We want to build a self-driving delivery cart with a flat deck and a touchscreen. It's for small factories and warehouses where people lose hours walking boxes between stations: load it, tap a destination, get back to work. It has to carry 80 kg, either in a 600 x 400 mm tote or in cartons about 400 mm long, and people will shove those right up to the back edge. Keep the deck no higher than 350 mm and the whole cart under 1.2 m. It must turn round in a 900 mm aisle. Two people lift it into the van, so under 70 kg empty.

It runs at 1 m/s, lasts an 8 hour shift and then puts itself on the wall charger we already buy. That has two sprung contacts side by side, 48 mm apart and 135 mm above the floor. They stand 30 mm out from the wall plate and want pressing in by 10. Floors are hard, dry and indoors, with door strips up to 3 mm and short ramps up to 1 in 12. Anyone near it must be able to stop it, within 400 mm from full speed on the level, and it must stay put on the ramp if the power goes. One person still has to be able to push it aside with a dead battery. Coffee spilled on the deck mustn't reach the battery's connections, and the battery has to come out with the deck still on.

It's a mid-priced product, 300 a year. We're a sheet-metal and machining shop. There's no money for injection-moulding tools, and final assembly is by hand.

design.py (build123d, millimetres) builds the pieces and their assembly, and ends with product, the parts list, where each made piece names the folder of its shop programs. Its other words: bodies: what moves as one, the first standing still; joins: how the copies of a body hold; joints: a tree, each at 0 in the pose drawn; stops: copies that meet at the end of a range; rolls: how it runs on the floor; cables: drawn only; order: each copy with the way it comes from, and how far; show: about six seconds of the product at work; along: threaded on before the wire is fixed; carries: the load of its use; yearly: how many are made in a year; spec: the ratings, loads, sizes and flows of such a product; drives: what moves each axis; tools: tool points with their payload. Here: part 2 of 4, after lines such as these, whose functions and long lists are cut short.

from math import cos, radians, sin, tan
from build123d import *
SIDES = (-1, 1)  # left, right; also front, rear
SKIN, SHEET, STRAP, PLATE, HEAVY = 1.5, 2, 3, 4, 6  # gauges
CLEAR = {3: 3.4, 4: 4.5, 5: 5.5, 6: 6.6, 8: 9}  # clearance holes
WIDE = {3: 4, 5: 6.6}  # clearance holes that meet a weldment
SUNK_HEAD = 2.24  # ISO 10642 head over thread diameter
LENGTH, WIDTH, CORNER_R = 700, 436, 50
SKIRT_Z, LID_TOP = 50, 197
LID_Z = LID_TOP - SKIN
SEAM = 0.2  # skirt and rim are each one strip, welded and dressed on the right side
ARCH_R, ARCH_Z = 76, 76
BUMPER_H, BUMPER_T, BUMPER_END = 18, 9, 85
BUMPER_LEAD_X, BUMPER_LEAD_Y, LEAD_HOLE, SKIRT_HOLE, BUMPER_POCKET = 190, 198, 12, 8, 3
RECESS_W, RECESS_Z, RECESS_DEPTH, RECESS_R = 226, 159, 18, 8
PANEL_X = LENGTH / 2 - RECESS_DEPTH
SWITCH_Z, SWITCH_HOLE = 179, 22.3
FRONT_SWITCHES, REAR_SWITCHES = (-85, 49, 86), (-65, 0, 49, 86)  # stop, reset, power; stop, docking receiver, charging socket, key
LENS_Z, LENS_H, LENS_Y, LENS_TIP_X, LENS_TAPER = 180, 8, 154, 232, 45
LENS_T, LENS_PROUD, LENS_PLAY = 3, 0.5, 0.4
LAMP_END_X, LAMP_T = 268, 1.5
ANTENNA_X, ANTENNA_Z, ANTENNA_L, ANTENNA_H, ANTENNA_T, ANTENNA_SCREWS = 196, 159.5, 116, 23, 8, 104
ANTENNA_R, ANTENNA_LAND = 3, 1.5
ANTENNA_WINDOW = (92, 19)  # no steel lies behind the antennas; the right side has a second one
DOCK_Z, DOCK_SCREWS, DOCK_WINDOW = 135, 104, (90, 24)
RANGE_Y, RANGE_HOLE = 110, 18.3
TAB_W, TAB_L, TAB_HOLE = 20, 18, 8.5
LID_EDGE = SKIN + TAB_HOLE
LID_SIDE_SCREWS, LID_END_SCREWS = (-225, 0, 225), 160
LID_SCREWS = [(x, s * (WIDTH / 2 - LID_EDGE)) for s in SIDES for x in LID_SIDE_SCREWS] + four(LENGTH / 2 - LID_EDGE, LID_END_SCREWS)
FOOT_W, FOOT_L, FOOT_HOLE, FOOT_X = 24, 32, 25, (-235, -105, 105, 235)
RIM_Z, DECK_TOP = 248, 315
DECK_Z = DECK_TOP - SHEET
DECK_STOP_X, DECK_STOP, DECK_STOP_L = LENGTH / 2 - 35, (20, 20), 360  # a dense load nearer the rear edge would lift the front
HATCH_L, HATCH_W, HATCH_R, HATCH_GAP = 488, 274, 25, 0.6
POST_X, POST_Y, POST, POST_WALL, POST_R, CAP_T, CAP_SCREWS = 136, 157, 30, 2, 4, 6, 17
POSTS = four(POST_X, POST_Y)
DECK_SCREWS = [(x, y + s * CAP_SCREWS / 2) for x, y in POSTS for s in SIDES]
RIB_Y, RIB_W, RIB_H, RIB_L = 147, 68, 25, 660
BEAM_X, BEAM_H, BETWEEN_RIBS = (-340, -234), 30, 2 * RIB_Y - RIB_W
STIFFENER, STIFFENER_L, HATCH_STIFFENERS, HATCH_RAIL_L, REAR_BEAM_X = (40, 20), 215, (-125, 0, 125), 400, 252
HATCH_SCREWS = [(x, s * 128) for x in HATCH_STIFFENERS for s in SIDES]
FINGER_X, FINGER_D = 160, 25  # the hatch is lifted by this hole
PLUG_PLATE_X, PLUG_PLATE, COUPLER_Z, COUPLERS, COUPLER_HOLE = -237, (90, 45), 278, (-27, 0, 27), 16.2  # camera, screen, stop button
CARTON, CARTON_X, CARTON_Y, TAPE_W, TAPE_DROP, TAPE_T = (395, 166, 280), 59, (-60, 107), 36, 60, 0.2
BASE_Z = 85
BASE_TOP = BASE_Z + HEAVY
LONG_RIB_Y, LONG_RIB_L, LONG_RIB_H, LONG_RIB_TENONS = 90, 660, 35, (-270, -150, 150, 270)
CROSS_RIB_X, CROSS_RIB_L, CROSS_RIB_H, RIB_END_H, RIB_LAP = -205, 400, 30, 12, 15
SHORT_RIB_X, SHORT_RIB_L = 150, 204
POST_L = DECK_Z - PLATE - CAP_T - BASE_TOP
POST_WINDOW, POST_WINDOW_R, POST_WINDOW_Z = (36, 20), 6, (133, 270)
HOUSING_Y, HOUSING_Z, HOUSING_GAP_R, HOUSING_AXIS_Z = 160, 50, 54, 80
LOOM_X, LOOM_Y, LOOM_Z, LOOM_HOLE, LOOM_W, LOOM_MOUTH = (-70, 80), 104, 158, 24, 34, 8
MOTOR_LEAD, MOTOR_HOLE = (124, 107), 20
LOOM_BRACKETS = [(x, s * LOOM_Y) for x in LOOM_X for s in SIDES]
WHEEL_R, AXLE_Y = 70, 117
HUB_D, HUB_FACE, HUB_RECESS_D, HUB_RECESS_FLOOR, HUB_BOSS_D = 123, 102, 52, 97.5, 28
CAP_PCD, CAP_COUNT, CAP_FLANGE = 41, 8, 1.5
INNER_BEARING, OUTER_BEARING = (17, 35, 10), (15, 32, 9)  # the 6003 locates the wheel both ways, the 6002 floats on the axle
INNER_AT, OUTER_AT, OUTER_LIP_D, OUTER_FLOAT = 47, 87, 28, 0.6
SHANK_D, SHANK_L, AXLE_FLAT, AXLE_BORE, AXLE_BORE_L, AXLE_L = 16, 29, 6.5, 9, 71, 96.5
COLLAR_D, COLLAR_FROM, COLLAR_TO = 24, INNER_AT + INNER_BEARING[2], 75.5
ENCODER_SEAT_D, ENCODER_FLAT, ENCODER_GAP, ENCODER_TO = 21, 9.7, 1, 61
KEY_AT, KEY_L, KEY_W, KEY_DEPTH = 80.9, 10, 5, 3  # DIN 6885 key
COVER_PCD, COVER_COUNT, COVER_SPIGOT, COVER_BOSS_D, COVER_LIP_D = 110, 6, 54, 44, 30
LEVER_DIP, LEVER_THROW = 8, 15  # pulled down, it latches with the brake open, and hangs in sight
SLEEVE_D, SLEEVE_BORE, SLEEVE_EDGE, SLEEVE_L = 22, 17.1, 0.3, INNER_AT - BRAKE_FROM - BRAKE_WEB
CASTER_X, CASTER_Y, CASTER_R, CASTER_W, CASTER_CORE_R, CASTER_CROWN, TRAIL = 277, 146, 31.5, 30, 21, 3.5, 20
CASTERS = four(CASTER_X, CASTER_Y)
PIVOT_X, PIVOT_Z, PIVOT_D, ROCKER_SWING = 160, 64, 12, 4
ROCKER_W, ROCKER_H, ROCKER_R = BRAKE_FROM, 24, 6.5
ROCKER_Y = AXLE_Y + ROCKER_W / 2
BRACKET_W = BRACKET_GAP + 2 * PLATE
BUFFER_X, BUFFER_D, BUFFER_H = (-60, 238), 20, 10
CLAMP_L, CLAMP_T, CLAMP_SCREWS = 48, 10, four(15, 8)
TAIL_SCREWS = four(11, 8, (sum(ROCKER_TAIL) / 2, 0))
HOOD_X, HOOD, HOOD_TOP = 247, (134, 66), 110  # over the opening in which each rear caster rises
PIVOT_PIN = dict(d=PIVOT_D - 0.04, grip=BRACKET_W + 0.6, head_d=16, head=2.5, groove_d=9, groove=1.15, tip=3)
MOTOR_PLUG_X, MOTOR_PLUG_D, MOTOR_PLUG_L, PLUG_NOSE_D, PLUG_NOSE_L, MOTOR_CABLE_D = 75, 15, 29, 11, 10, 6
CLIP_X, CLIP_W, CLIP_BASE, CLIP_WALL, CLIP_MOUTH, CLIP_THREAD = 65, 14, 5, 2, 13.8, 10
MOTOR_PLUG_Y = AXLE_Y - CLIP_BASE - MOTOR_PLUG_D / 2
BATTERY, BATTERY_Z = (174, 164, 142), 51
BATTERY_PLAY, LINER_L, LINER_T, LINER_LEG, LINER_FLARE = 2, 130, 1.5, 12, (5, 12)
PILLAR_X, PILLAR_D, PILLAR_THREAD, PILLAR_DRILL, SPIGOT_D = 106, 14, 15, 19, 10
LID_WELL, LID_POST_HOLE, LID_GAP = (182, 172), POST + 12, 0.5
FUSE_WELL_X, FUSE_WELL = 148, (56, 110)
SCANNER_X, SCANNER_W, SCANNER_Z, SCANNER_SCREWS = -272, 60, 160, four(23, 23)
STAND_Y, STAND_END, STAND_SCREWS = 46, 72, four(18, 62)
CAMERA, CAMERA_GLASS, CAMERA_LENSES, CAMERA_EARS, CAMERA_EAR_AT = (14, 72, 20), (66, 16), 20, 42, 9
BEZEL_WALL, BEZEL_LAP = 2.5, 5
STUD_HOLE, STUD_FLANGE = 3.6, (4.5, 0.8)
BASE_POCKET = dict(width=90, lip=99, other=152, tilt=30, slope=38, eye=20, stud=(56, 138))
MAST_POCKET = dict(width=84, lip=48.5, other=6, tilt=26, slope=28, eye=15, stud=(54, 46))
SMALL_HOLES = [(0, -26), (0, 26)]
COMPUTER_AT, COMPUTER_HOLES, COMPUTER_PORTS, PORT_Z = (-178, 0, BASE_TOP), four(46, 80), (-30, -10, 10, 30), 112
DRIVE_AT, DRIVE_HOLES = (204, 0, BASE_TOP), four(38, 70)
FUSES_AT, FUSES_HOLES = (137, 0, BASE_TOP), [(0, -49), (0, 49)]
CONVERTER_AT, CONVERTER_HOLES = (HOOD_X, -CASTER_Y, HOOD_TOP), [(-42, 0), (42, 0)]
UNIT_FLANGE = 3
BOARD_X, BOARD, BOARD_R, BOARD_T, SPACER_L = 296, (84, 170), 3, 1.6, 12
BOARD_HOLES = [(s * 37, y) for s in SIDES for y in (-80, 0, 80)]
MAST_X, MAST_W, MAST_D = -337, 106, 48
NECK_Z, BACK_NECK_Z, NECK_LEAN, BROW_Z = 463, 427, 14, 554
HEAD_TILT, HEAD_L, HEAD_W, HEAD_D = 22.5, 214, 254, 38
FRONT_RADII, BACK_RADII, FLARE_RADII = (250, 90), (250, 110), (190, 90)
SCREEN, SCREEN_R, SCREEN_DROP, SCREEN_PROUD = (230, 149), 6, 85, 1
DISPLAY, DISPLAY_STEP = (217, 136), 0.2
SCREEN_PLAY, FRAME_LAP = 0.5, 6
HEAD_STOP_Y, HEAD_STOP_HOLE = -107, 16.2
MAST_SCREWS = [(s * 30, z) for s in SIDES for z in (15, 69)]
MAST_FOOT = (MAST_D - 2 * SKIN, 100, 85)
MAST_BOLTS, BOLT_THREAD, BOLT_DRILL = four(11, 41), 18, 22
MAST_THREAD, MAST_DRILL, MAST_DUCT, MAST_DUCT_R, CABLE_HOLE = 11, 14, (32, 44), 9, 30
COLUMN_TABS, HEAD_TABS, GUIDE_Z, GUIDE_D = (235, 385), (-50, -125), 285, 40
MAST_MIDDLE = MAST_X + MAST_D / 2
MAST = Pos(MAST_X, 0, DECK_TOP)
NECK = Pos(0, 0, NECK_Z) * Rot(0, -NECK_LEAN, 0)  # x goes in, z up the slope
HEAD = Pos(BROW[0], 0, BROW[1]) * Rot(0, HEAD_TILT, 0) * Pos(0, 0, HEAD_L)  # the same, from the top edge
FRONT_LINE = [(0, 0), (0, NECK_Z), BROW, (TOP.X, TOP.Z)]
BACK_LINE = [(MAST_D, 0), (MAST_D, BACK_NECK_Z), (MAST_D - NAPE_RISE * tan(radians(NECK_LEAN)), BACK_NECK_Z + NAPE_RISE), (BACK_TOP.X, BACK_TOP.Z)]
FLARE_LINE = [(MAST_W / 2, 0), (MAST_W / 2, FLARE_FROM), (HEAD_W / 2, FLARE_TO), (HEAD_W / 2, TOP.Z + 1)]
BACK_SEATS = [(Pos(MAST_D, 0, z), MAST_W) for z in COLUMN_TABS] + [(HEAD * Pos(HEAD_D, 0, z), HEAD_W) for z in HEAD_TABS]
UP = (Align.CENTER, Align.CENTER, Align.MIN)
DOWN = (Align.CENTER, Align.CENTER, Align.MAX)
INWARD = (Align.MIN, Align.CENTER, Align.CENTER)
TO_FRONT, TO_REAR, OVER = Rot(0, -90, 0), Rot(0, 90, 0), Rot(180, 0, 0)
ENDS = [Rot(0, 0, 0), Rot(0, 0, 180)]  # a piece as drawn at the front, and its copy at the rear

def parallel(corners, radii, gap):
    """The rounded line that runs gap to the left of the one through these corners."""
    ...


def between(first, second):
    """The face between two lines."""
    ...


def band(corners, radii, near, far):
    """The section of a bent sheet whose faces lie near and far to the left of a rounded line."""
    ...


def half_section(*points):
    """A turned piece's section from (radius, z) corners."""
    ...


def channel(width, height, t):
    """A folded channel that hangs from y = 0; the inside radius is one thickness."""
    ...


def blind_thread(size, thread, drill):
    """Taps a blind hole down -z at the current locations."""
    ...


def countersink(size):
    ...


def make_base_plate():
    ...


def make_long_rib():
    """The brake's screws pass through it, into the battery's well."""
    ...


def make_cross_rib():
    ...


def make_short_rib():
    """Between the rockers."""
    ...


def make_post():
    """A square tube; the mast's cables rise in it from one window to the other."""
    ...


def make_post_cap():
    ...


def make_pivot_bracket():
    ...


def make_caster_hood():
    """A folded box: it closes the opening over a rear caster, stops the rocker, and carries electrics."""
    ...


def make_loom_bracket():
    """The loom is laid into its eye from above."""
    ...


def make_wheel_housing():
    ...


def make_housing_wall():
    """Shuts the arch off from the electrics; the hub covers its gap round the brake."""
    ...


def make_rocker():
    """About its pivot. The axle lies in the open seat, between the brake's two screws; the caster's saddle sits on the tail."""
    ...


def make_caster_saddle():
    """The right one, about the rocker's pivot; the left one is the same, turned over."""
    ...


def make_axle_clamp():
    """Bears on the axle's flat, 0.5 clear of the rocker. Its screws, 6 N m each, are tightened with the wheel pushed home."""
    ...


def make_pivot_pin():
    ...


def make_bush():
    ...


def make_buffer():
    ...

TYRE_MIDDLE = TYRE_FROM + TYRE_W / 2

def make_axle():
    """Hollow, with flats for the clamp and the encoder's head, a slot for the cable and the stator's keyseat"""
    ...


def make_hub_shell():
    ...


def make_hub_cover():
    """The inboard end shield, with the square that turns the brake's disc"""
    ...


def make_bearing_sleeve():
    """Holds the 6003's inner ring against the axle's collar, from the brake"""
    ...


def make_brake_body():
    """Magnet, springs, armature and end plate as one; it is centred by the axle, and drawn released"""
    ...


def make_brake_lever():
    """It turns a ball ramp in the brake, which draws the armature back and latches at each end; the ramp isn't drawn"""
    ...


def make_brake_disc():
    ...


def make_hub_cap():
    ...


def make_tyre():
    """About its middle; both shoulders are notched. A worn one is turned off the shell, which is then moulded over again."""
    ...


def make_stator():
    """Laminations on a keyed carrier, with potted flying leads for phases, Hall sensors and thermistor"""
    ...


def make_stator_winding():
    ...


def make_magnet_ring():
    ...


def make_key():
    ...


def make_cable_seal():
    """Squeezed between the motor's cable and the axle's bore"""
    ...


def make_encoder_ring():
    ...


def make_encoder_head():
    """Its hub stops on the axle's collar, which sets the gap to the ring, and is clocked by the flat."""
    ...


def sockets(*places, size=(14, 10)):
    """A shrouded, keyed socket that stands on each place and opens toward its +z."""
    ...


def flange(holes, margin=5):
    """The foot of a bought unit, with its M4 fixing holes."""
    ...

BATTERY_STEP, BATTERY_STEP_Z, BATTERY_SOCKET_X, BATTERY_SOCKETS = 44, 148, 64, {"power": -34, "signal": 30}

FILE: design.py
def make_battery():
    """Its sockets open upward in a step, where fingers reach them through the lid's well."""
    floor = BATTERY_STEP_Z - BATTERY_Z
    with BuildPart() as pack:
        Box(*BATTERY, align=UP)
        fillet(pack.edges().filter_by(Axis.Z), 6)
        chamfer(pack.edges().group_by(Axis.Z)[0], 2)
        with Locations((BATTERY_STEP, 0, floor)):
            Box(BATTERY[0], 120, BATTERY[2], align=(Align.MIN, Align.CENTER, Align.MIN), mode=Mode.SUBTRACT)
        with Locations((-12, 0, BATTERY[2])), GridLocations(0, 100, 1, 2):  # sunk handles
            Box(100, 44, 22, align=DOWN, mode=Mode.SUBTRACT)
            Box(100, 12, 4, align=DOWN)
        sockets((BATTERY_SOCKET_X, BATTERY_SOCKETS["power"], floor), size=(14, 22))
        sockets((BATTERY_SOCKET_X, BATTERY_SOCKETS["signal"], floor), size=(10, 14))
    return pack.part


COMPUTER = (106, 150, 48)
COMPUTER_BACK, COMPUTER_BACK_Z = {"supply": -55, "antenna": 55}, 125


def make_computer():
    with BuildPart() as computer:
        extrude(flange(COMPUTER_HOLES), amount=UNIT_FLANGE)
        Box(*COMPUTER, align=UP)
        with Locations((0, 0, COMPUTER[2])), GridLocations(0, 10, 1, 14):
            Box(COMPUTER[0], 6, 14, mode=Mode.SUBTRACT)
        sockets(*[Pos(x, s * COMPUTER[1] / 2, PORT_Z - BASE_TOP) * Rot(-90 * s, 0, 0) for s in SIDES for x in COMPUTER_PORTS])
        sockets(*[Pos(COMPUTER[0] / 2, y, COMPUTER_BACK_Z - BASE_TOP) * TO_REAR for y in COMPUTER_BACK.values()], size=(10, 14))
    return computer.part


DRIVE, MOTOR_SOCKET = (96, 130, 31), (-17, 112)
DRIVE_SOCKETS = {"plus": (12, 52), "minus": (12, 30), "bus": (25, -40)}
FUSES, BLADE, BLADES = (30, 86, 29), (5, 19, 12), (-12, 9, 30)
FUSES_SOCKETS = {"battery": (7, -34), "converter": (7, -17), "minus": (7, 0), "charge": (7, 17), "contactor": (7, 34)}
DIODES = (30, 42, 20)
DIODES_SOCKETS = {"socket": (0, 0), "dock": (0, -13), "out": (0, 13)}
CONTACTOR = (42, 40, 40)
CONTACTOR_SOCKETS = {"in": (-14, -10), "out": (0, -10), "coil": (14, -10), "tap": (0, 10)}
PRECHARGE = (30, 42, 20)
PRECHARGE_SOCKETS = {"coil": (0, -10), "tap": (0, 10)}
CONVERTER = (72, 72, 30)
CONVERTER_SOCKETS = {"in": (27, -14), "out": (27, 10)}
SPEAKER, GYRO = (38, 40, 22), (36, 40, 14)
ONE_SOCKET = {"lead": (0, 0)}


def boxed_unit(size, holes, outlets):
    with BuildPart() as unit:
        Box(*size, align=UP)
        fillet(unit.edges().filter_by(Axis.Z), 2)
        extrude(flange(holes), amount=UNIT_FLANGE)
        sockets(*[(x, y, size[2]) for x, y in outlets.values()], size=(12, 12))
    return unit.part


def make_motor_drive():
    with BuildPart() as drive:
        add(boxed_unit(DRIVE, DRIVE_HOLES, DRIVE_SOCKETS))
        sockets(*[Pos(MOTOR_SOCKET[0], s * DRIVE[1] / 2, MOTOR_SOCKET[1] - BASE_TOP) * Rot(-90 * s, 0, 0) for s in SIDES], size=(18, 18))
        with Locations((-20, 0, DRIVE[2])), GridLocations(7, 0, 6, 1):
            Box(4, DRIVE[1] - 16, 8, mode=Mode.SUBTRACT)
    return drive.part


def make_fuse_block():
    """With its three blade fuses, under the well's cover."""
    with BuildPart() as block:
        add(boxed_unit(FUSES, FUSES_HOLES, FUSES_SOCKETS))
        with Locations(*[(-9, y, FUSES[2]) for y in BLADES]):
            Box(*BLADE, align=UP)
    return block.part


def make_charge_diodes():
    return boxed_unit(DIODES, SMALL_HOLES, DIODES_SOCKETS)


def make_contactor():
    return boxed_unit(CONTACTOR, SMALL_HOLES, CONTACTOR_SOCKETS)


def make_precharge_relay():
    return boxed_unit(PRECHARGE, SMALL_HOLES, PRECHARGE_SOCKETS)


def make_converter():
    with BuildPart() as converter:
        add(boxed_unit(CONVERTER, CONVERTER_HOLES, CONVERTER_SOCKETS))
        with Locations((-8, 0, CONVERTER[2])), GridLocations(8, 0, 6, 1):
            Box(4, CONVERTER[1], 14, mode=Mode.SUBTRACT)
    return converter.part


def make_speaker():
    with BuildPart() as speaker:
        add(boxed_unit(SPEAKER, SMALL_HOLES, ONE_SOCKET))
        Cone(15, 5, 6, align=UP, mode=Mode.SUBTRACT)
    return speaker.part


def make_inertial_sensor():
    return boxed_unit(GYRO, SMALL_HOLES, ONE_SOCKET)


def make_control_board():
    with BuildPart() as board:
        with BuildSketch():
            RectangleRounded(*BOARD, BOARD_R)
            with Locations(*BOARD_HOLES):
                Circle(3.2 / 2, mode=Mode.SUBTRACT)
        extrude(amount=BOARD_T)
    return board.part


def make_spacer():
    with BuildPart() as spacer:
        with BuildSketch():
            RegularPolygon(5.5 / 2, 6, major_radius=False)
        extrude(amount=SPACER_L)
        Cylinder(3 / 2, 5, align=DOWN)
        with Locations((0, 0, SPACER_L)):
            Hole(3 / 2, 7)
    return spacer.part


# ---------------------------------------------------------------- scanner and cameras


def make_scanner_stand():
    """A folded bridge"""
    top = SCANNER_Z - BASE_TOP
    line = [(-STAND_END, SHEET), (-STAND_Y, SHEET), (-STAND_Y, top), (STAND_Y, top), (STAND_Y, SHEET), (STAND_END, SHEET)]
    with BuildPart() as stand:
        extrude(Plane.YZ * band(line, (SHEET, 2 * SHEET, 2 * SHEET, SHEET), 0, -SHEET), amount=SCANNER_W / 2, both=True)
        with Locations(*SCANNER_SCREWS):
            Hole(CLEAR[3] / 2)
        with Locations(*STAND_SCREWS):
            Hole(CLEAR[4] / 2)
    return stand.part


SCANNER_SOCKET_Z = 12


def make_scanner():
    """Its window lies midway up the slot."""
    with BuildPart() as scanner:
        with BuildSketch():
            RectangleRounded(SCANNER_W, SCANNER_W, 6)
        extrude(amount=38)
        revolve(half_section((0, 38), (29, 38), (29, 48), (27, 49), (24, 76), (21, 80), (0, 80)), Axis.Z)
        with Locations(*SCANNER_SCREWS):
            Hole(3 / 2, 8)
        with Locations((0, 0, 38)), GridLocations(SCANNER_W - 11, SCANNER_W - 11, 2, 2):  # the heads of its case's screws
            Cylinder(2.75, 1.5, align=UP)
        sockets(Pos(SCANNER_W / 2, 0, SCANNER_SOCKET_Z) * TO_REAR, size=(10, 14))
    return scanner.part


def slope_of(pocket):
    """On the pocket's camera face at its lip: x goes in, z toward the pocket's root."""
    return Pos(0, 0, pocket["lip"]) * Rot(0 if pocket["other"] > pocket["lip"] else 180, 0, 0) * Rot(0, pocket["tilt"], 0)


def eye_of(pocket):
    return slope_of(pocket) * Pos(0, 0, pocket["eye"])


def studs_of(pocket):
    return [Pos(SKIN, s * pocket["stud"][0], pocket["stud"][1]) * TO_REAR for s in SIDES]


def pocket_opening(pocket, lap=0):
    """The window in the sheet, or with lap the bezel's flange behind it."""
    with BuildSketch(Plane.YZ) as opening:
        with Locations((0, (pocket["lip"] + pocket["other"]) / 2)):
            RectangleRounded(pocket["width"] + 2 * lap, abs(pocket["lip"] - pocket["other"]) + 2 * lap, 1 + lap / 2)
        if lap:
            with Locations((0, pocket["stud"][1])):
                SlotCenterToCenter(2 * pocket["stud"][0], 2 * lap)
                with GridLocations(2 * pocket["stud"][0], 0, 2, 1):
                    Circle(STUD_HOLE / 2, mode=Mode.SUBTRACT)
    return opening.sketch


def bezel(pocket, wall, radii):
    """A wedge-shaped pocket behind a sheet whose outer face follows wall; the camera looks out through one slope."""
    root = (slope_of(pocket) * Pos(0, 0, pocket["slope"])).position
    lip = (slope_of(pocket) * Pos(0, 0, -4)).position
    with BuildSketch(Plane.XZ) as hollow:
        with BuildLine():
            Polyline((lip.X, lip.Z), (root.X, root.Z), (0, pocket["other"]), (-4, pocket["other"]), close=True)
        make_face()
    with BuildPart() as part:
        extrude(pocket_opening(pocket, BEZEL_LAP), amount=10, both=True)
        extrude(Plane.XZ * band(wall, radii, -SKIN, -SKIN - BEZEL_WALL), amount=100, both=True, mode=Mode.INTERSECT)
        with BuildSketch(Plane.XZ):
            offset(hollow.sketch_local, amount=BEZEL_WALL)
        extrude(amount=pocket["width"] / 2 + BEZEL_WALL, both=True)
        with Locations(eye_of(pocket) * TO_REAR), GridLocations(0, 2 * CAMERA_EARS, 1, 2):
            Cylinder(4.5, CAMERA_EAR_AT, align=UP)
            with Locations((0, 0, CAMERA_EAR_AT)):
                Cylinder(4 / 2, 5.5, align=DOWN, mode=Mode.SUBTRACT)
        extrude(Plane.XZ * band(wall, radii, 20, -SKIN), amount=100, both=True, mode=Mode.SUBTRACT)
        extrude(hollow.sketch, amount=pocket["width"] / 2, both=True, mode=Mode.SUBTRACT)
        with BuildSketch(Plane(eye_of(pocket) * Plane.YZ.location)):
            SlotOverall(CAMERA_GLASS[0] + 0.6, CAMERA_GLASS[1] + 0.6)
        extrude(amount=BEZEL_WALL + 0.5, both=True, mode=Mode.SUBTRACT)
        with Locations(*studs_of(pocket)):
            Cylinder(STUD_FLANGE[0] / 2 + 0.4, 2 * (STUD_FLANGE[1] + 0.2), mode=Mode.SUBTRACT)
    return part.part


def make_base_bezel():
    return bezel(BASE_POCKET, [(0, SKIRT_Z), (0, LID_Z)], ())


def make_mast_bezel():
    return bezel(MAST_POCKET, [(-100 * sin(radians(NECK_LEAN)), -100 * cos(radians(NECK_LEAN))), (0, 0), (0, 100)], FRONT_RADII[:1])


def make_camera():
    with BuildPart() as camera:
        with BuildSketch(Plane.YZ):
            SlotOverall(*CAMERA_GLASS)
        extrude(amount=BEZEL_WALL + 0.3)
        with Locations(TO_FRONT), GridLocations(0, CAMERA_LENSES, 1, 3):
            Hole(3.5, 0.5)
        with Locations((BEZEL_WALL + 0.3, 0, 0)):
            Box(*CAMERA, align=INWARD)
        with BuildSketch(Plane.YZ.offset(CAMERA_EAR_AT)):
            SlotCenterToCenter(2 * CAMERA_EARS, 8)
            with GridLocations(2 * CAMERA_EARS, 0, 2, 1):
                Circle(CLEAR[3] / 2, mode=Mode.SUBTRACT)
        extrude(amount=2)
        with Locations((12, 0, CAMERA[2] / 2)):
            Box(5, 10, 4, mode=Mode.SUBTRACT)
    return camera.part


# ---------------------------------------------------------------- skirt and lid


def lens_shape(play):
    """A corner lamp seen from the side, with its tapered tail. The lens stands on its slot's lower edge."""
    low, high, tip = LENS_Z, LENS_Z + LENS_H - play, -LENS_TIP_X - play
    with BuildSketch(Plane.XZ) as shape:
        with BuildLine():
            top = Polyline((tip, low + 1.5 - play), (tip, low), (-LENGTH, low), (-LENGTH, high), (tip - LENS_TAPER, high))
            TangentArc(top @ 1, top @ 0, tangent=(1, 0))
        make_face()
    return shape.sketch


def recess_outline(grow=0):
    with BuildSketch(Plane.YZ) as outline:
        with Locations((0, RECESS_Z - grow)):
            Rectangle(RECESS_W + 2 * grow, LID_Z - RECESS_Z + grow, align=(Align.CENTER, Align.MIN))
        fillet(outline.vertices().group_by(Axis.Y)[0], RECESS_R + grow)
    return outline.sketch


def wall_outline():
    """A strip round the body's outline, with its seam."""
    with BuildSketch() as outline:
        RectangleRounded(LENGTH, WIDTH, CORNER_R)
        offset(amount=-SKIN, mode=Mode.SUBTRACT)
        with Locations((0, WIDTH / 2)):
            Rectangle(SEAM, 4 * SKIN, mode=Mode.SUBTRACT)
    return outline.sketch


ANTENNA_PLACES = [Pos(ANTENNA_X, s * WIDTH / 2, ANTENNA_Z) * Rot(-90 * s, 0, 0) for s in SIDES]
DOCK_PLACE = Pos(LENGTH / 2, 0, DOCK_Z) * Rot(0, 90, 90)
RANGE_PLACES = [Pos(LENGTH / 2, s * RANGE_Y, DOCK_Z) * TO_REAR for s in SIDES]


def make_skirt():
    with BuildPart() as skirt:
        extrude(Pos(0, 0, SKIRT_Z) * wall_outline(), amount=LID_Z - SKIRT_Z)
        with BuildSketch(Plane.XZ):
            SlotCenterPoint((0, 0), (0, ARCH_Z), 2 * ARCH_R)
        extrude(amount=WIDTH, both=True, mode=Mode.SUBTRACT)
        extrude(recess_outline(), amount=LENGTH, both=True, mode=Mode.SUBTRACT)
        for end in ENDS:
            for s in SIDES:
                extrude(end * Pos(0, s * LENS_Y, 0) * lens_shape(0), amount=WIDTH, dir=(end * Pos(0, s, 0)).position, mode=Mode.SUBTRACT)
        extrude(Pos(-LENGTH / 2, 0, 0) * pocket_opening(BASE_POCKET), amount=5, both=True, mode=Mode.SUBTRACT)
        with Locations(*[Pos(s * BUMPER_LEAD_X, WIDTH / 2, SKIRT_Z + BUMPER_H / 2) * Rot(90, 0, 0) for s in SIDES]):
            Hole(SKIRT_HOLE / 2, 5)
        with Locations(*RANGE_PLACES):
            Hole(RANGE_HOLE / 2, 5)
        for places, screws, window in ((ANTENNA_PLACES, ANTENNA_SCREWS, ANTENNA_WINDOW), ([DOCK_PLACE], DOCK_SCREWS, DOCK_WINDOW)):
            with BuildSketch(*places):
                RectangleRounded(*window, 3)
                with GridLocations(screws, 0, 2, 1):
                    Circle(4.2 / 2)  # M3 clinch nuts
            extrude(amount=5, both=True, mode=Mode.SUBTRACT)
    return skirt.part


def switch_panel(switches):
    """With 22 mm panel holes (IEC 60947-5-1)."""
    with BuildPart() as panel:
        extrude(recess_outline(SKIN), amount=SKIN, dir=(1, 0, 0))
        with Locations(Plane.YZ), Locations(*[(y, SWITCH_Z) for y in switches]):
            Hole(SWITCH_HOLE / 2)
    return panel.part


def make_front_panel():
    return switch_panel(FRONT_SWITCHES)


def make_rear_panel():
    return switch_panel(REAR_SWITCHES)


def make_recess_wall():
    line = [(-RECESS_W / 2, LID_Z), (-RECESS_W / 2, RECESS_Z), (RECESS_W / 2, RECESS_Z), (RECESS_W / 2, LID_Z)]
    with BuildPart() as wall:
        extrude(Plane.YZ * band(line, (RECESS_R, RECESS_R), 0, -SKIN), amount=RECESS_DEPTH - SKIN, dir=(-1, 0, 0))
    return wall.part


def lug(width, length, hole_at, hole):
    """A flat lug that is welded by its edge at x = 0."""
    with BuildPart() as part:
        with BuildSketch() as outline:
            Rectangle(length, width, align=(Align.MIN, Align.CENTER))
            fillet(outline.vertices().group_by(Axis.X)[-1], 5)
            with Locations((hole_at, 0)):
                Circle(hole / 2, mode=Mode.SUBTRACT)
        extrude(amount=STRAP)
    return part.part


def make_tab():
    return lug(TAB_W, TAB_L, TAB_HOLE, 3)


def make_skirt_foot():
    return lug(FOOT_W, FOOT_L, FOOT_HOLE, WIDE[5])


def corner_line(side, end_x):
    return [(-end_x, side * WIDTH / 2), (-LENGTH / 2, side * WIDTH / 2), (-LENGTH / 2, side * (LENS_Y + LENS_PLAY))][::side]


def lens(side):
    with BuildPart() as part:
        extrude(band(corner_line(side, LENS_TIP_X - 1), (CORNER_R,), -LENS_PROUD, LENS_T - LENS_PROUD), amount=LID_Z, dir=(0, 0, 1))
        extrude(lens_shape(LENS_PLAY), amount=WIDTH, both=True, mode=Mode.INTERSECT)
    return part.part


def make_left_lens():
    return lens(-1)


def make_right_lens():
    with BuildPart() as part:
        mirror(lens(-1), Plane.XZ)
    return part.part


def make_lamp_strip():
    with BuildPart() as strip:
        extrude(band(corner_line(1, LAMP_END_X), (CORNER_R,), LENS_T - LENS_PROUD, LENS_T - LENS_PROUD + LAMP_T), amount=LENS_H / 2 - 0.5, both=True)
    return strip.part


def make_bumper():
    line = [(-BUMPER_END, WIDTH / 2), (-LENGTH / 2, WIDTH / 2), (-LENGTH / 2, -WIDTH / 2), (-BUMPER_END, -WIDTH / 2)]
    with BuildPart() as bumper:
        with BuildSketch(Plane.YZ.offset(-BUMPER_END)) as section:
            with Locations((WIDTH / 2, 0)):
                Rectangle(BUMPER_T, BUMPER_H, align=(Align.MIN, Align.MIN))
            fillet(section.vertices().group_by(Axis.X)[-1], BUMPER_T - 2)
        sweep(path=Wire(parallel(line, (CORNER_R, CORNER_R), 0)[0].edges()))
        with Locations(*[Pos(-BUMPER_LEAD_X, s * WIDTH / 2, BUMPER_H / 2) * Rot(90, 0, 0) for s in SIDES]):  # where its lead leaves
            Cylinder(SKIRT_HOLE / 2 + 1.5, 2 * BUMPER_POCKET, mode=Mode.SUBTRACT)
    return bumper.part


ANTENNA, ANTENNA_ROOM, ANTENNA_SEAT = (70, 10, 1), 6.5, 3


def make_antenna_cover():
    with BuildPart() as cover:
        with BuildSketch():
            RectangleRounded(ANTENNA_L, ANTENNA_H, ANTENNA_R)
        extrude(amount=ANTENNA_T)
        with BuildSketch(Plane.XZ):
            Rectangle(ANTENNA_L, ANTENNA_LAND, align=(Align.CENTER, Align.MIN))
            with Locations((0, ANTENNA_LAND)):
                Trapezoid(ANTENNA_L, ANTENNA_T - ANTENNA_LAND, 45, align=(Align.CENTER, Align.MIN))
        extrude(amount=ANTENNA_H, both=True, mode=Mode.INTERSECT)
        chamfer(cover.edges().filter_by(Axis.X).group_by(Axis.Z)[-1], 1)
        Box(ANTENNA[0] + 2, ANTENNA[1] + 6, ANTENNA_ROOM, align=UP, mode=Mode.SUBTRACT)
        with Locations((0, 0, ANTENNA_T)), GridLocations(ANTENNA_SCREWS, 0, 2, 1):
            CounterBoreHole(CLEAR[3] / 2, 6.5 / 2, ANTENNA_T - ANTENNA_SEAT)
    return cover.part


def make_antenna():
    with BuildPart() as antenna:
        Box(*ANTENNA, align=DOWN)
    return antenna.part


DOCK, DOCK_DEPTH, DOCK_CONTACT, DOCK_POLES, DOCK_FACE = (120, 30, 2.5), 8, (36, 20, 4), 48, 3


def make_dock_block():
    """A thin flange on the skirt, and a body behind its window."""
    with BuildPart() as block:
        with BuildSketch():
            RectangleRounded(DOCK[0], DOCK[1], 4)
        extrude(amount=DOCK[2])
        with BuildSketch():
            RectangleRounded(DOCK_WINDOW[0] - 1, DOCK_WINDOW[1] - 1, 3)
        extrude(amount=-DOCK_DEPTH)
        with Locations((0, 0, DOCK_FACE - DOCK_CONTACT[2])), GridLocations(DOCK_POLES, 0, 2, 1):
            add(make_dock_contact(), mode=Mode.SUBTRACT)
        with Locations((0, 0, DOCK[2])), GridLocations(DOCK_SCREWS, 0, 2, 1):
            countersink(3)
    return block.part


def make_dock_contact():
    with BuildPart() as contact:
        Box(*DOCK_CONTACT, align=UP)
        chamfer(contact.edges().group_by(Axis.Z)[-1], DOCK_FACE - DOCK[2])
        revolve(half_section((0, 0), (2.5, 0), (2.5, -2), (4.5, -2), (4.5, -3.5), (0, -3.5)), Axis.Z)  # its terminal, set in the block
    return contact.part


# The lid is in three pieces that come out through the slot while the deck stays on


def lid_outline():
    with BuildSketch() as outline:
        RectangleRounded(LENGTH, WIDTH, CORNER_R)
        with GridLocations(LENGTH, 0, 2, 1):
            Rectangle(2 * RECESS_DEPTH, RECESS_W, mode=Mode.SUBTRACT)
        with Locations(*POSTS):
            Rectangle(LID_POST_HOLE, LID_POST_HOLE, mode=Mode.SUBTRACT)
        with Locations((SCANNER_X, 0)):
            RectangleRounded(SCANNER_W + 6, SCANNER_W + 6, 3, mode=Mode.SUBTRACT)
        RectangleRounded(*LID_WELL, 3, mode=Mode.SUBTRACT)
        with Locations((FUSE_WELL_X, 0)):
            RectangleRounded(*FUSE_WELL, 3, mode=Mode.SUBTRACT)
        with Locations(*LID_SCREWS):
            Circle(WIDE[3] / 2, mode=Mode.SUBTRACT)
        with GridLocations(2 * PILLAR_X, 0, 2, 1):
            Circle(SPIGOT_D / 2 + 0.3, mode=Mode.SUBTRACT)
    return outline.sketch


def lid_middle(gap):
    """From pillar to pillar, with an ear at each post."""
    with BuildSketch() as middle:
        Rectangle(2 * PILLAR_X + gap, 2 * WIDTH)
        with GridLocations(0, 2 * POST_Y, 1, 2):
            Rectangle(2 * POST_X, LID_POST_HOLE + min(2 * gap, 0))
    return middle.sketch


def end_lid(end):
    with BuildPart() as lid:
        with BuildSketch():
            add(lid_outline())
            add(lid_middle(LID_GAP), mode=Mode.SUBTRACT)
            with Locations((end * LENGTH / 2, 0)):
                Rectangle(LENGTH, 2 * WIDTH, mode=Mode.INTERSECT)
        extrude(amount=SKIN)
    return lid.part


def make_front_lid():
    return end_lid(-1)


def make_rear_lid():
    return end_lid(1)


def make_middle_lid():
    with BuildPart() as lid:
        with BuildSketch():
            add(lid_outline())
            add(lid_middle(-LID_GAP), mode=Mode.INTERSECT)
        extrude(amount=SKIN)
    return lid.part


# ---------------------------------------------------------------- panel switches: the panel's face is z = 0

STOP_REACH, SWITCH_REACH, HEAD_STOP_REACH, SENSOR_REACH, SWITCH_THREAD = 40, 34, 32, 22, 14


def switch_body(thread_d, reach, collar_d, collar):
    with BuildPart() as body:
        revolve(half_section((0, collar), (collar_d / 2 - 0.8, collar), (collar_d / 2, collar - 0.8), (collar_d / 2, 0), (thread_d / 2, 0), (thread_d / 2, -SWITCH_THREAD),
                             (thread_d / 2 - 1.2, -SWITCH_THREAD), (thread_d / 2 - 1.2, -reach), (4, -reach), (4, 3 - reach), (0, 3 - reach)), Axis.Z)
    return body.part


def mushroom(d, height, neck_d, neck):
    with BuildPart() as head:
        with Locations((0, 0, neck)):
            Cylinder(d / 2, height, align=UP)
        fillet(head.edges().group_by(Axis.Z)[-1], height / 2)
        fillet(head.edges().group_by(Axis.Z)[0], height / 4)
        Cylinder(neck_d / 2, neck, align=UP)
    return head.part


STOP_COLLAR, HEAD_STOP_COLLAR, BUTTON_COLLAR, GLOW_RING = 3, 4, 2.5, (14.5, 19.5, 1)


def make_stop_switch():
    return switch_body(22, STOP_REACH, 29, STOP_COLLAR)


def make_stop_mushroom():
    return mushroom(36, 7, 28, 15)


def make_head_stop_switch():
    return switch_body(16, HEAD_STOP_REACH, 21, HEAD_STOP_COLLAR)


def make_head_stop_mushroom():
    return mushroom(28, 7.5, 14, 1)


def make_push_button():
    with BuildPart() as button:
        add(switch_body(22, SWITCH_REACH, 25, BUTTON_COLLAR))
        with Locations((0, 0, BUTTON_COLLAR - GLOW_RING[2])):
            add(ring(*GLOW_RING), mode=Mode.SUBTRACT)
    return button.part


def make_glow_ring():
    return ring(*GLOW_RING)


def make_key_switch():
    with BuildPart() as switch:
        add(switch_body(22, SWITCH_REACH, 26, 4))
        with Locations((0, 0, 4)):
            Box(9, 2, 8, mode=Mode.SUBTRACT)
    return switch.part


def sensor(thread_d):
    """A threaded barrel with a sunk face."""
    with BuildPart() as barrel:
        add(switch_body(thread_d, SENSOR_REACH, thread_d + 4, BUTTON_COLLAR))
        with Locations((0, 0, BUTTON_COLLAR)):
            Hole(thread_d / 2 - 2, 0.5)
    return barrel.part


def make_range_sensor():
    """Ultrasonic; the two beams cover the cart's width from 190 astern"""
    return sensor(18)


def make_docking_receiver():
    """Gives the bearing of the dock's infrared beacon"""
    return sensor(22)


def make_charge_socket():
    with BuildPart() as socket:
        add(switch_body(22, SWITCH_REACH, 27, 6))
        with Locations((0, 0, 6)):
            Hole(8, 9)
        with Locations((0, 0, -3)), PolarLocations(4, 3):
            Cylinder(1.25, 7, align=UP)
    return socket.part


# ---------------------------------------------------------------- deck

DECK_BOLTS = [(MAST_MIDDLE + x, y) for x, y in MAST_BOLTS]


def make_deck_top():
    with BuildPart() as top:
        with BuildSketch():
            RectangleRounded(LENGTH, WIDTH, CORNER_R)
            RectangleRounded(HATCH_L, HATCH_W, HATCH_R, mode=Mode.SUBTRACT)
            with Locations(*DECK_SCREWS):
                Circle(6, mode=Mode.SUBTRACT)
            with Locations(*DECK_BOLTS):
                Circle(CLEAR[8] / 2, mode=Mode.SUBTRACT)
            with Locations((MAST_MIDDLE, 0)):
                Circle(CABLE_HOLE / 2, mode=Mode.SUBTRACT)
        extrude(amount=SHEET)
    return top.part


def make_deck_rim():
    with BuildPart() as rim:
        extrude(wall_outline(), amount=DECK_Z - RIM_Z)
    return rim.part

def make_deck_rib():
    """The right one; it runs over two posts and carries the hatch's edge"""
    with BuildPart() as rib:
        extrude(Plane.YZ * channel(RIB_W, RIB_H, PLATE), amount=RIB_L / 2, both=True)
        with Locations(*[(x, y - RIB_Y) for x, y in DECK_SCREWS if y > 0]):
            countersink(5)
        with Locations(*[(x, y - RIB_Y) for x, y in HATCH_SCREWS if y > 0]):
            Hole(3 / 2)
    return rib.part


def make_deck_stop():
    """A folded angle across the deck; loads meet its upright, and its foot points to the rear"""
    height, foot = DECK_STOP
    with BuildPart() as stop:
        extrude(Plane.XZ * band([(0, height), (0, 0), (foot, 0)], (2 * SHEET,), 0, SHEET), amount=DECK_STOP_L / 2, both=True)
        fillet(stop.edges().filter_by(Axis.X).group_by(Axis.Z)[-1], 8)
    return stop.part


def make_mast_beam():
    """From rib to rib under the mast"""
    with BuildPart() as beam:
        extrude(Plane.YZ.offset(BEAM_X[0]) * channel(BETWEEN_RIBS, BEAM_H, HEAVY), amount=BEAM_X[1] - BEAM_X[0], dir=(1, 0, 0))
        with Locations(*DECK_BOLTS):
            Hole(CLEAR[8] / 2)
        with Locations((MAST_MIDDLE, 0)):
            Hole(CABLE_HOLE / 2)
    return beam.part


def make_plug_plate():
    """Hangs from the mast's beam. The mast's leads plug in at its front, the chassis' at its back, under the hatch"""
    with BuildPart() as plate:
        with BuildSketch() as outline:
            Rectangle(*PLUG_PLATE, align=(Align.CENTER, Align.MAX))
            fillet(outline.vertices().group_by(Axis.Y)[0], 8)
            with Locations(*[(y, COUPLER_Z - DECK_Z + HEAVY) for y in COUPLERS]):
                Circle(COUPLER_HOLE / 2, mode=Mode.SUBTRACT)
        extrude(amount=-STRAP)
    return plate.part


COUPLER_ENDS, COUPLER_THREAD, COUPLER_SOCKET = (14, -20), 10, 6


def make_coupler():
    """A keyed M12 socket at each end (IEC 61076-2-101)"""
    rear, front = COUPLER_ENDS
    with BuildPart() as coupler:
        revolve(half_section((0, rear), (7, rear), (7, 3), (10, 3), (10, 0), (8, 0), (8, -COUPLER_THREAD), (7, -COUPLER_THREAD), (7, front), (0, front)), Axis.Z)
        with Locations(Pos(0, 0, rear), Pos(0, 0, front) * OVER):
            Hole(5.5, COUPLER_SOCKET)
            with Locations((5.5, 0, 0)):
                Box(2, 1.5, COUPLER_SOCKET, align=DOWN)
    return coupler.part


def light_channel(length):
    with BuildPart() as part:
        extrude(Plane.XZ * channel(*STIFFENER, SHEET), amount=length / 2, both=True)
    return part.part


def make_rear_beam():
    """From rib to rib under the hatch's rear end"""
    return light_channel(BETWEEN_RIBS)


def make_stiffener():
    """Across the hatch"""
    return light_channel(STIFFENER_L)


def make_hatch_rail():
    """Spreads the stiffeners' load along the hatch's edge"""
    with BuildPart() as rail:
        with BuildSketch() as outline:
            Rectangle(HATCH_RAIL_L, STIFFENER[1], align=(Align.CENTER, Align.MAX))
            chamfer(outline.vertices().group_by(Axis.Y)[0], 12)
        extrude(amount=PLATE / 2, both=True)
    return rail.part


def make_hatch():
    with BuildPart() as hatch:
        with BuildSketch():
            RectangleRounded(HATCH_L - 2 * HATCH_GAP, HATCH_W - 2 * HATCH_GAP, HATCH_R - HATCH_GAP)
            with Locations((FINGER_X, 0)):
                Circle(FINGER_D / 2, mode=Mode.SUBTRACT)
        extrude(amount=SHEET)
        with Locations(*[(x, y, SHEET) for x, y in HATCH_SCREWS]):
            countersink(3)
    return hatch.part


def grommet(hole, grip):
    r = hole / 2
    with BuildPart() as part:
        revolve(half_section((r - 2, -2), (r + 3, -2), (r + 3, 0), (r, 0), (r, grip), (r + 0.6, grip), (r - 0.5, grip + 2.5), (r - 2, grip + 2.5)), Axis.Z)
    return part.part


def make_grommet():
    return grommet(CABLE_HOLE, SHEET + HEAVY)


def make_small_grommet():
    return grommet(LEAD_HOLE, HEAVY)


def make_motor_grommet():
    """Split: it goes round the drive's lead once the socket is through the plate"""
    return grommet(MOTOR_HOLE, HEAVY)


def make_loom_grommet():
    return grommet(LOOM_HOLE, PLATE)


def make_skirt_grommet():
    return grommet(SKIRT_HOLE, SKIN)


def make_window_grommet():
    with BuildPart() as part:
        for z, height, lip in ((-1.5, 1.5, 2), (0, POST_WALL, 0), (POST_WALL, 1, 0.6)):
            with BuildSketch(Plane.XY.offset(z)):
                RectangleRounded(POST_WINDOW[1] + 2 * lip, POST_WINDOW[0] + 2 * lip, POST_WINDOW_R + lip)
                RectangleRounded(POST_WINDOW[1] - 3, POST_WINDOW[0] - 3, POST_WINDOW_R - 1.5, mode=Mode.SUBTRACT)
            extrude(amount=height)
    return part.part


def make_carton():
    with BuildPart() as carton:
        Box(*CARTON)
        Box(*[size - 5 for size in CARTON], mode=Mode.SUBTRACT)
        with Locations((0, 0, CARTON[2] / 2)):
            Box(CARTON[0] - 5, 1.5, 10, mode=Mode.SUBTRACT)  # between the flaps
    return carton.part


def make_carton_tape():
    with BuildPart() as tape:
        with Locations((0, 0, TAPE_T)):
            Box(CARTON[0] + 2 * TAPE_T, TAPE_W, TAPE_DROP, align=DOWN)
        Box(*CARTON, align=DOWN, mode=Mode.SUBTRACT)
    return tape.part


# ---------------------------------------------------------------- mast


def flare_outline():
    """The mast seen from the front."""
    return Plane.YZ * between(parallel(FLARE_LINE, FLARE_RADII, 0), parallel([(-y, z) for y, z in FLARE_LINE], FLARE_RADII, 0))


def screen_outline(grow):
    with BuildSketch() as outline:
        RectangleRounded(SCREEN[0] + 2 * grow, SCREEN[1] + 2 * grow, max(SCREEN_R + grow, 1))
    return outline.sketch


def make_mast_front():
    with BuildPart() as front:
        extrude(Plane.XZ * band(FRONT_LINE, FRONT_RADII, 0, -SKIN), amount=HEAD_W, both=True)
        extrude(flare_outline(), amount=HEAD_W, both=True, mode=Mode.INTERSECT)
        with BuildSketch(Plane(HEAD * Pos(0, 0, -SCREEN_DROP) * Plane.YZ.location)):
            add(screen_outline(SCREEN_PLAY))
        extrude(amount=5, both=True, mode=Mode.SUBTRACT)
        extrude(NECK * pocket_opening(MAST_POCKET), amount=5, both=True, mode=Mode.SUBTRACT)
        with Locations(Plane.YZ), Locations(*MAST_SCREWS):
            Hole(CLEAR[4] / 2, 5)
    return front.part


def make_mast_back():
    """Comes off for service"""
    with BuildPart() as back:
        extrude(Plane.XZ * band(BACK_LINE, BACK_RADII, 0, SKIN), amount=HEAD_W, both=True)
        extrude(flare_outline(), amount=HEAD_W, both=True, mode=Mode.INTERSECT)
        with Locations(Plane.YZ.offset(MAST_D)), Locations(*MAST_SCREWS):
            Hole(CLEAR[4] / 2, 5)
        with Locations(*back_screws()):
            Hole(WIDE[3] / 2, 5)
    return back.part


def back_screws():
    return [seat * Pos(0, s * (width / 2 - LID_EDGE), 0) * TO_REAR for s in SIDES for seat, width in BACK_SEATS]


def make_mast_right_side():
    with BuildPart() as side:
        extrude(Plane.YZ * band(FLARE_LINE, FLARE_RADII, 0, SKIN), amount=HEAD_W, both=True)
        inside = between(parallel(FRONT_LINE, FRONT_RADII, -SKIN), parallel(BACK_LINE, BACK_RADII, SKIN))
        extrude(Plane.XZ * inside, amount=HEAD_W, both=True, mode=Mode.INTERSECT)
    return side.part


def make_mast_left_side():
    with BuildPart() as side:
        mirror(make_mast_right_side(), Plane.XZ)
    return side.part


def make_mast_top():
    with BuildPart() as top:
        with BuildSketch():
            Rectangle(HEAD_D - 2 * SKIN, HEAD_W - 2 * SKIN)
            with Locations((0, HEAD_STOP_Y)):
                Circle(HEAD_STOP_HOLE / 2, mode=Mode.SUBTRACT)
        extrude(amount=-SKIN)
    return top.part


def screen_ring(opening, t):
    with BuildPart() as part:
        with BuildSketch():
            add(screen_outline(FRAME_LAP))
            add(screen_outline(opening), mode=Mode.SUBTRACT)
        extrude(amount=t)
    return part.part


def make_screen_spacer():
    """Sets the ledge back by the panel's thickness"""
    return screen_ring(SCREEN_PLAY, STRAP)


def make_screen_frame():
    """The ledge on which the panel is taped"""
    return screen_ring(SCREEN_PLAY - FRAME_LAP, SKIN)


def make_cable_guide():
    """Ties the column's sides together, and steadies its cables, which are laid in from the back"""
    with BuildPart() as guide:
        with BuildSketch():
            with Locations((SKIN, 0)):
                Rectangle(GUIDE_D, MAST_W - 2 * SKIN, align=(Align.MIN, Align.CENTER))
            with Locations((MAST_D / 2, 0)):
                Circle(LOOM_HOLE / 2, mode=Mode.SUBTRACT)
                Rectangle(MAST_D, LOOM_MOUTH, align=(Align.MIN, Align.CENTER), mode=Mode.SUBTRACT)
        extrude(amount=PLATE)
    return guide.part


SCREEN_BOX, SCREEN_SOCKET_Y = (140, 80, 18), 51


def make_touchscreen():
    """Border, cover glass and panel as one slab, and the box of its controller; z goes into the head from the ledge."""
    with BuildPart() as screen:
        extrude(screen_outline(0), amount=-STRAP - SKIN - SCREEN_PROUD)
        chamfer(screen.edges().group_by(Axis.Z)[0], 0.8 * SCREEN_PROUD)
        with BuildSketch(Plane.XY.offset(-STRAP - SKIN - SCREEN_PROUD)):
            Rectangle(*DISPLAY)
        extrude(amount=DISPLAY_STEP, mode=Mode.SUBTRACT)
        Box(*SCREEN_BOX, align=UP)
        sockets(Pos(SCREEN_SOCKET_Y, -SCREEN_BOX[1] / 2, 12) * Rot(90, 0, 0))
    return screen.part


def make_mast_foot():
    """A block bolted to the deck; the column slips over it"""
    with BuildPart() as foot:
        with BuildSketch():
            Rectangle(*MAST_FOOT[:2])
            RectangleRounded(*MAST_DUCT, MAST_DUCT_R, mode=Mode.SUBTRACT)
        extrude(amount=MAST_FOOT[2])
        chamfer(foot.faces().sort_by(Axis.Z)[-1].outer_wire().edges(), 1)
        with Locations(OVER), Locations(*MAST_BOLTS):
            blind_thread(8, BOLT_THREAD, BOLT_DRILL)
        with Locations(*[Pos(s * MAST_FOOT[0] / 2, y, z) * Rot(0, 90 * s, 0) for s in SIDES for y, z in MAST_SCREWS]):
            blind_thread(4, MAST_THREAD, MAST_DRILL)
    return foot.part


# ---------------------------------------------------------------- standard parts


def ring(bore, outside, height, edge=0):
    with BuildPart() as part:
        Cylinder(outside / 2, height, align=UP)
        Hole(bore / 2)
        if edge:
            chamfer(part.edges().filter_by(GeomType.CIRCLE), edge)
    return part.part


def screw(d, length, head):
    """head: its section from the shank outward and up; the screw has a hexagon socket."""
    top = head[-1][1]
    with BuildPart() as part:
        revolve(half_section((0, -length), (0.4 * d, -length), (d / 2, 0.1 * d - length), *head, (0, top)), Axis.Z)
        with BuildSketch(Plane.XY.offset(top)):
            RegularPolygon(0.31 * d, 6, major_radius=False)
        extrude(amount=-0.35 * d, mode=Mode.SUBTRACT)
    return part.part


def cap_screw(d, length):
    r = {3: 5.5, 4: 7, 5: 8.5, 6: 10, 8: 13}[d] / 2
    return screw(d, length, [(d / 2, 0), (r, 0), (r, 0.9 * d), (r - 0.1 * d, d)])


def button_screw(d, length):
    r, h = {3: 5.7, 4: 7.6, 5: 9.5, 6: 10.5}[d] / 2, 0.55 * d
    return screw(d, length, [(d / 2, 0), (r, 0), (r, 0.15 * h), (0.88 * r, 0.45 * h), (0.7 * r, 0.75 * h), (0.45 * r, h)])


def sunk_screw(d, length):
    r = SUNK_HEAD * d / 2
    return screw(d, length, [(d / 2, d / 2 - r), (r, 0)])


def nut(d, flats, height):
    with BuildPart() as part:
        with BuildSketch():
            RegularPolygon(flats / 2, 6, major_radius=False)
            Circle(d / 2, mode=Mode.SUBTRACT)
        extrude(amount=height)
    return part.part


def e_clip(groove, outside, t):
    with BuildPart() as clip:
        add(ring(groove, outside, t))
        Box(outside, 0.84 * groove, 2 * t, align=INWARD, mode=Mode.SUBTRACT)
    return clip.part


def make_clinch_nut():
    with BuildPart() as part:
        revolve(half_section((1.5, -0.9), (2.1, -0.9), (2.1, 0), (3.15, 0), (3.15, 1.5), (1.5, 1.5)), Axis.Z)
    return part.part


def make_stud():
    with BuildPart() as stud:
        Cylinder(3 / 2, 8, align=UP)
        Cylinder(STUD_FLANGE[0] / 2, STUD_FLANGE[1], align=UP)
    return stud.part


def make_insert():
    with BuildPart() as insert:
        Cylinder(4 / 2, 4, align=DOWN)
        Hole(3 / 2)
    return insert.part


def bearing_rings(bore, outside, width):
    race = bore + 0.32 * (outside - bore)
    return ring(bore, race, width, 0.3), ring(race + 0.1, outside, width, 0.3)


# ---------------------------------------------------------------- places

WHEELS = [Plane((0, s * AXLE_Y, WHEEL_R), x_dir=(0, 0, 1), z_dir=(0, s, 0)).location for s in SIDES]
ROCKERS = [Pos(PIVOT_X, s * ROCKER_Y, PIVOT_Z) for s in SIDES]
SADDLES = [Pos(PIVOT_X, s * ROCKER_Y, BASE_Z + HEAVY / 2) * turn for s, turn in zip(SIDES, (OVER, ENDS[0]))]
OUTWARD = [Plane((0, 0, 0), x_dir=(0, 0, 1), z_dir=(0, s, 0)).location for s in SIDES]
PIVOT_PINS = [place * out * Pos(0, 0, BRACKET_W / 2) for place, out in zip(ROCKERS, OUTWARD)]
BUFFERS = [*[Pos(BUFFER_X[0], s * ROCKER_Y, BASE_Z) * OVER for s in SIDES], *[Pos(BUFFER_X[1], s * ROCKER_Y, BASE_TOP) for s in SIDES]]
MOTOR_PLUGS = [Pos(MOTOR_PLUG_X, s * MOTOR_PLUG_Y, PIVOT_Z) * TO_FRONT for s in SIDES]
MOTOR_SOCKETS = [place * OVER for place in MOTOR_PLUGS]
PLUG_CLIPS = [Pos(CLIP_X, s * MOTOR_PLUG_Y, PIVOT_Z) * out * OVER for s, out in zip(SIDES, OUTWARD)]
LOOM_PLACES = [Pos(x, y, BASE_TOP) * ENDS[y < 0] * Plane.YZ.location for x, y in LOOM_BRACKETS]
LINERS = [Rot(0, 0, 90 * k) * Pos(0, BATTERY[1 - k % 2] / 2 + BATTERY_PLAY, z) for k, z in enumerate((BASE_TOP, BASE_TOP + SHEET) * 2)]
POST_WINDOWS = [Pos(-POST_X, s * (POST_Y - POST / 2), z) * Rot(-90 * s, 0, 0) for s in SIDES for z in POST_WINDOW_Z]
SKIRT_HOLES = [Pos(s * BUMPER_LEAD_X, WIDTH / 2, SKIRT_Z + BUMPER_H / 2) * Rot(-90, 0, 0) for s in SIDES]
SWIVELS = [Pos(x, y, 0) * Rot(0, 0, 180 if x < 0 else 0) for x, y in CASTERS]
CASTER_AXLES = [place * Pos(TRAIL, 0, CASTER_R) * Rot(90, 0, 0) for place in SWIVELS]
SKIRT_FACE = Pos(-LENGTH / 2, 0, 0)
POCKETS = [(SKIRT_FACE, BASE_POCKET), (MAST * NECK, MAST_POCKET)]
EYES = [place * eye_of(pocket) for place, pocket in POCKETS]
CAMERA_SCREWS = [eye * Pos(CAMERA_EAR_AT, s * CAMERA_EARS, 0) * TO_REAR for eye in EYES for s in SIDES]
STUDS = [place * stud for place, pocket in POCKETS for stud in studs_of(pocket)]
COVER_SCREWS = [place * Pos(s * ANTENNA_SCREWS / 2, 0, 0) for place in ANTENNA_PLACES for s in SIDES]
DOCK_SEATS = [DOCK_PLACE * Pos(s * DOCK_SCREWS / 2, 0, 0) for s in SIDES]
COUPLER_PLACES = [Pos(PLUG_PLATE_X, y, COUPLER_Z) * TO_REAR for y in COUPLERS]
FRONT_STOP, RESET, POWER = [Pos(-PANEL_X, y, SWITCH_Z) * TO_FRONT for y in FRONT_SWITCHES]
REAR_STOP, RECEIVER, CHARGE, KEY_SWITCH = [Pos(PANEL_X, y, SWITCH_Z) * TO_REAR for y in REAR_SWITCHES]
HEAD_TOP = MAST * HEAD * Pos(HEAD_D / 2, 0, 0)
HEAD_STOP = HEAD_TOP * Pos(0, HEAD_STOP_Y, 0)
LEDGE = MAST * HEAD * Pos(SKIN + STRAP, 0, -SCREEN_DROP) * Plane.YZ.location
LID_TABS = [Pos(x, y, LID_Z - STRAP) * Rot(0, 0, (90 if y < 0 else -90) if x in LID_SIDE_SCREWS else (0 if x < 0 else 180)) * Pos(-TAB_HOLE, 0, 0) for x, y in LID_SCREWS]
MAST_TABS = [MAST * place * Pos(0, 0, -SKIN - STRAP) * Rot(0, 0, 90 if place.position.Y < 0 else -90) * Pos(-TAB_HOLE, 0, 0) for place in back_screws()]
LAMPS = [end * Pos(0, 0, LENS_Z + LENS_H / 2) * flip for end in ENDS for flip in (OVER, Rot(0, 0, 0))]


def at(points, z, turn=Rot(0, 0, 0)):
    return [Pos(x, y, z) * turn for x, y in points]


def circle_of(pcd, count):
    return PolarLocations(pcd / 2, count).local_locations


def each(piece, places):
    return [place * piece for place in places]


if __name__ == "__main__":
    rings_6003, rings_6002 = bearing_rings(*INNER_BEARING), bearing_rings(*OUTER_BEARING)
    assembly = Compound(children=[
        Pos(0, 0, BASE_Z) * make_base_plate(),  # Base plate-1
        *each(make_long_rib(), [Pos(0, s * LONG_RIB_Y, BASE_Z) * Rot(90, 0, 0) for s in SIDES]),  # Long rib
        Pos(CROSS_RIB_X, 0, BASE_Z) * Plane.YZ.location * make_cross_rib(),  # Cross rib-1
        Pos(SHORT_RIB_X, 0, BASE_Z) * Plane.YZ.location * make_short_rib(),  # Short rib-1
        *each(make_post(), [Pos(x, y, BASE_TOP) * ENDS[y < 0] for x, y in POSTS]),  # Post
        *each(make_post_cap(), at(POSTS, BASE_TOP + POST_L)),  # Post cap
        *each(make_pivot_bracket(), [Pos(PIVOT_X, s * ROCKER_Y, BASE_Z) for s in SIDES]),  # Pivot bracket
        *each(make_caster_hood(), [Pos(HOOD_X, s * CASTER_Y, HOOD_TOP) for s in SIDES]),  # Caster hood
        *each(make_wheel_housing(), [end * Pos(0, -HOUSING_Y, HOUSING_AXIS_Z) for end in ENDS]),  # Wheel housing
        *each(make_housing_wall(), [end * Pos(0, -HOUSING_Y, HOUSING_AXIS_Z) for end in ENDS]),  # Housing wall
        *each(make_loom_bracket(), LOOM_PLACES),  # Loom bracket
        *each(make_loom_grommet(), [*[place * Pos(0, LOOM_Z - BASE_TOP, -PLATE / 2) for place in LOOM_PLACES], Pos(MAST_MIDDLE, 0, DECK_TOP + GUIDE_Z)]),  # Loom grommet
        *each(make_motor_grommet(), [Pos(MOTOR_LEAD[0], s * MOTOR_LEAD[1], BASE_Z) for s in SIDES]),  # Motor grommet
        *each(make_window_grommet(), POST_WINDOWS),  # Window grommet
        *each(make_buffer(), BUFFERS),  # Buffer
        *each(make_small_grommet(), [Pos(s * BUMPER_LEAD_X, BUMPER_LEAD_Y, BASE_Z) for s in SIDES]),  # Small grommet
        *each(make_rocker(), ROCKERS),  # Rocker
        *each(make_bush(), [place * out * Pos(0, 0, ROCKER_W / 2) for place in ROCKERS for out in OUTWARD]),  # Bush
        *each(make_pivot_pin(), PIVOT_PINS),  # Pivot pin
        *each(e_clip(9, 18.5, 1.1), [place * Pos(0, 0, -PIVOT_PIN["grip"] - 1.12) for place in PIVOT_PINS]),  # Pivot clip
        *each(make_caster_saddle(), SADDLES),  # Caster saddle
        *each(cap_screw(6, 40), [place * Pos(x, y, -ROCKER_H / 2) * OVER for place in ROCKERS for x, y in TAIL_SCREWS]),  # Saddle screw
        *each(make_axle_clamp(), [Pos(0, s * ROCKER_Y, WHEEL_R + AXLE_FLAT) for s in SIDES]),  # Axle clamp
        *each(cap_screw(6, 35), [Pos(x, s * ROCKER_Y + y, PIVOT_Z - ROCKER_H / 2) * OVER for s in SIDES for x, y in CLAMP_SCREWS]),  # Clamp screw
        *each(make_axle(), WHEELS),  # Axle
        *each(make_cable_seal(), [place * Pos(0, 0, 3) for place in WHEELS]),  # Cable seal
        *each(make_key(), [place * Pos(INNER_BEARING[0] / 2 - KEY_DEPTH, 0, KEY_AT) for place in WHEELS]),  # Key
        *each(make_stator(), WHEELS),  # Stator
        *each(make_stator_winding(), WHEELS),  # Stator winding
        *each(make_magnet_ring(), WHEELS),  # Magnet ring
        *each(make_encoder_head(), [place * Pos(0, 0, COLLAR_FROM + ENCODER_GAP) for place in WHEELS]),  # Encoder head
        *each(make_encoder_ring(), [place * Pos(0, 0, COVER_SPIGOT) for place in WHEELS]),  # Encoder ring
        *each(rings_6003[0], [place * Pos(0, 0, INNER_AT) for place in WHEELS]),  # Cover bearing inner
        *each(rings_6003[1], [place * Pos(0, 0, INNER_AT) for place in WHEELS]),  # Cover bearing outer
        *each(rings_6002[0], [place * Pos(0, 0, OUTER_AT) for place in WHEELS]),  # Shell bearing inner
        *each(rings_6002[1], [place * Pos(0, 0, OUTER_AT) for place in WHEELS]),  # Shell bearing outer
        *each(make_hub_shell(), WHEELS),  # Hub shell
        *each(make_hub_cover(), WHEELS),  # Hub cover
        *each(make_hub_cap(), WHEELS),  # Hub cap
        *each(make_tyre(), [place * Pos(0, 0, TYRE_MIDDLE) for place in WHEELS]),  # Tyre
        *each(button_screw(3, 10), [place * Pos(0, 0, INNER_AT) * hole * OVER for place in WHEELS for hole in circle_of(COVER_PCD, COVER_COUNT)]),  # Hub cover screw
        *each(cap_screw(3, 8), [place * Pos(0, 0, HUB_RECESS_FLOOR + CAP_FLANGE) * hole for place in WHEELS for hole in circle_of(CAP_PCD, CAP_COUNT)]),  # Hub cap screw
        *each(make_bearing_sleeve(), [place * Pos(0, 0, INNER_AT - SLEEVE_L) for place in WHEELS]),  # Bearing sleeve
        *each(make_brake_body(), WHEELS),  # Brake body
        *each(make_brake_disc(), WHEELS),  # Brake disc
        *each(make_brake_lever(), [place * Rot(0, 0, -s * (90 + LEVER_DIP)) for s, place in zip(SIDES, WHEELS)]),  # Brake lever
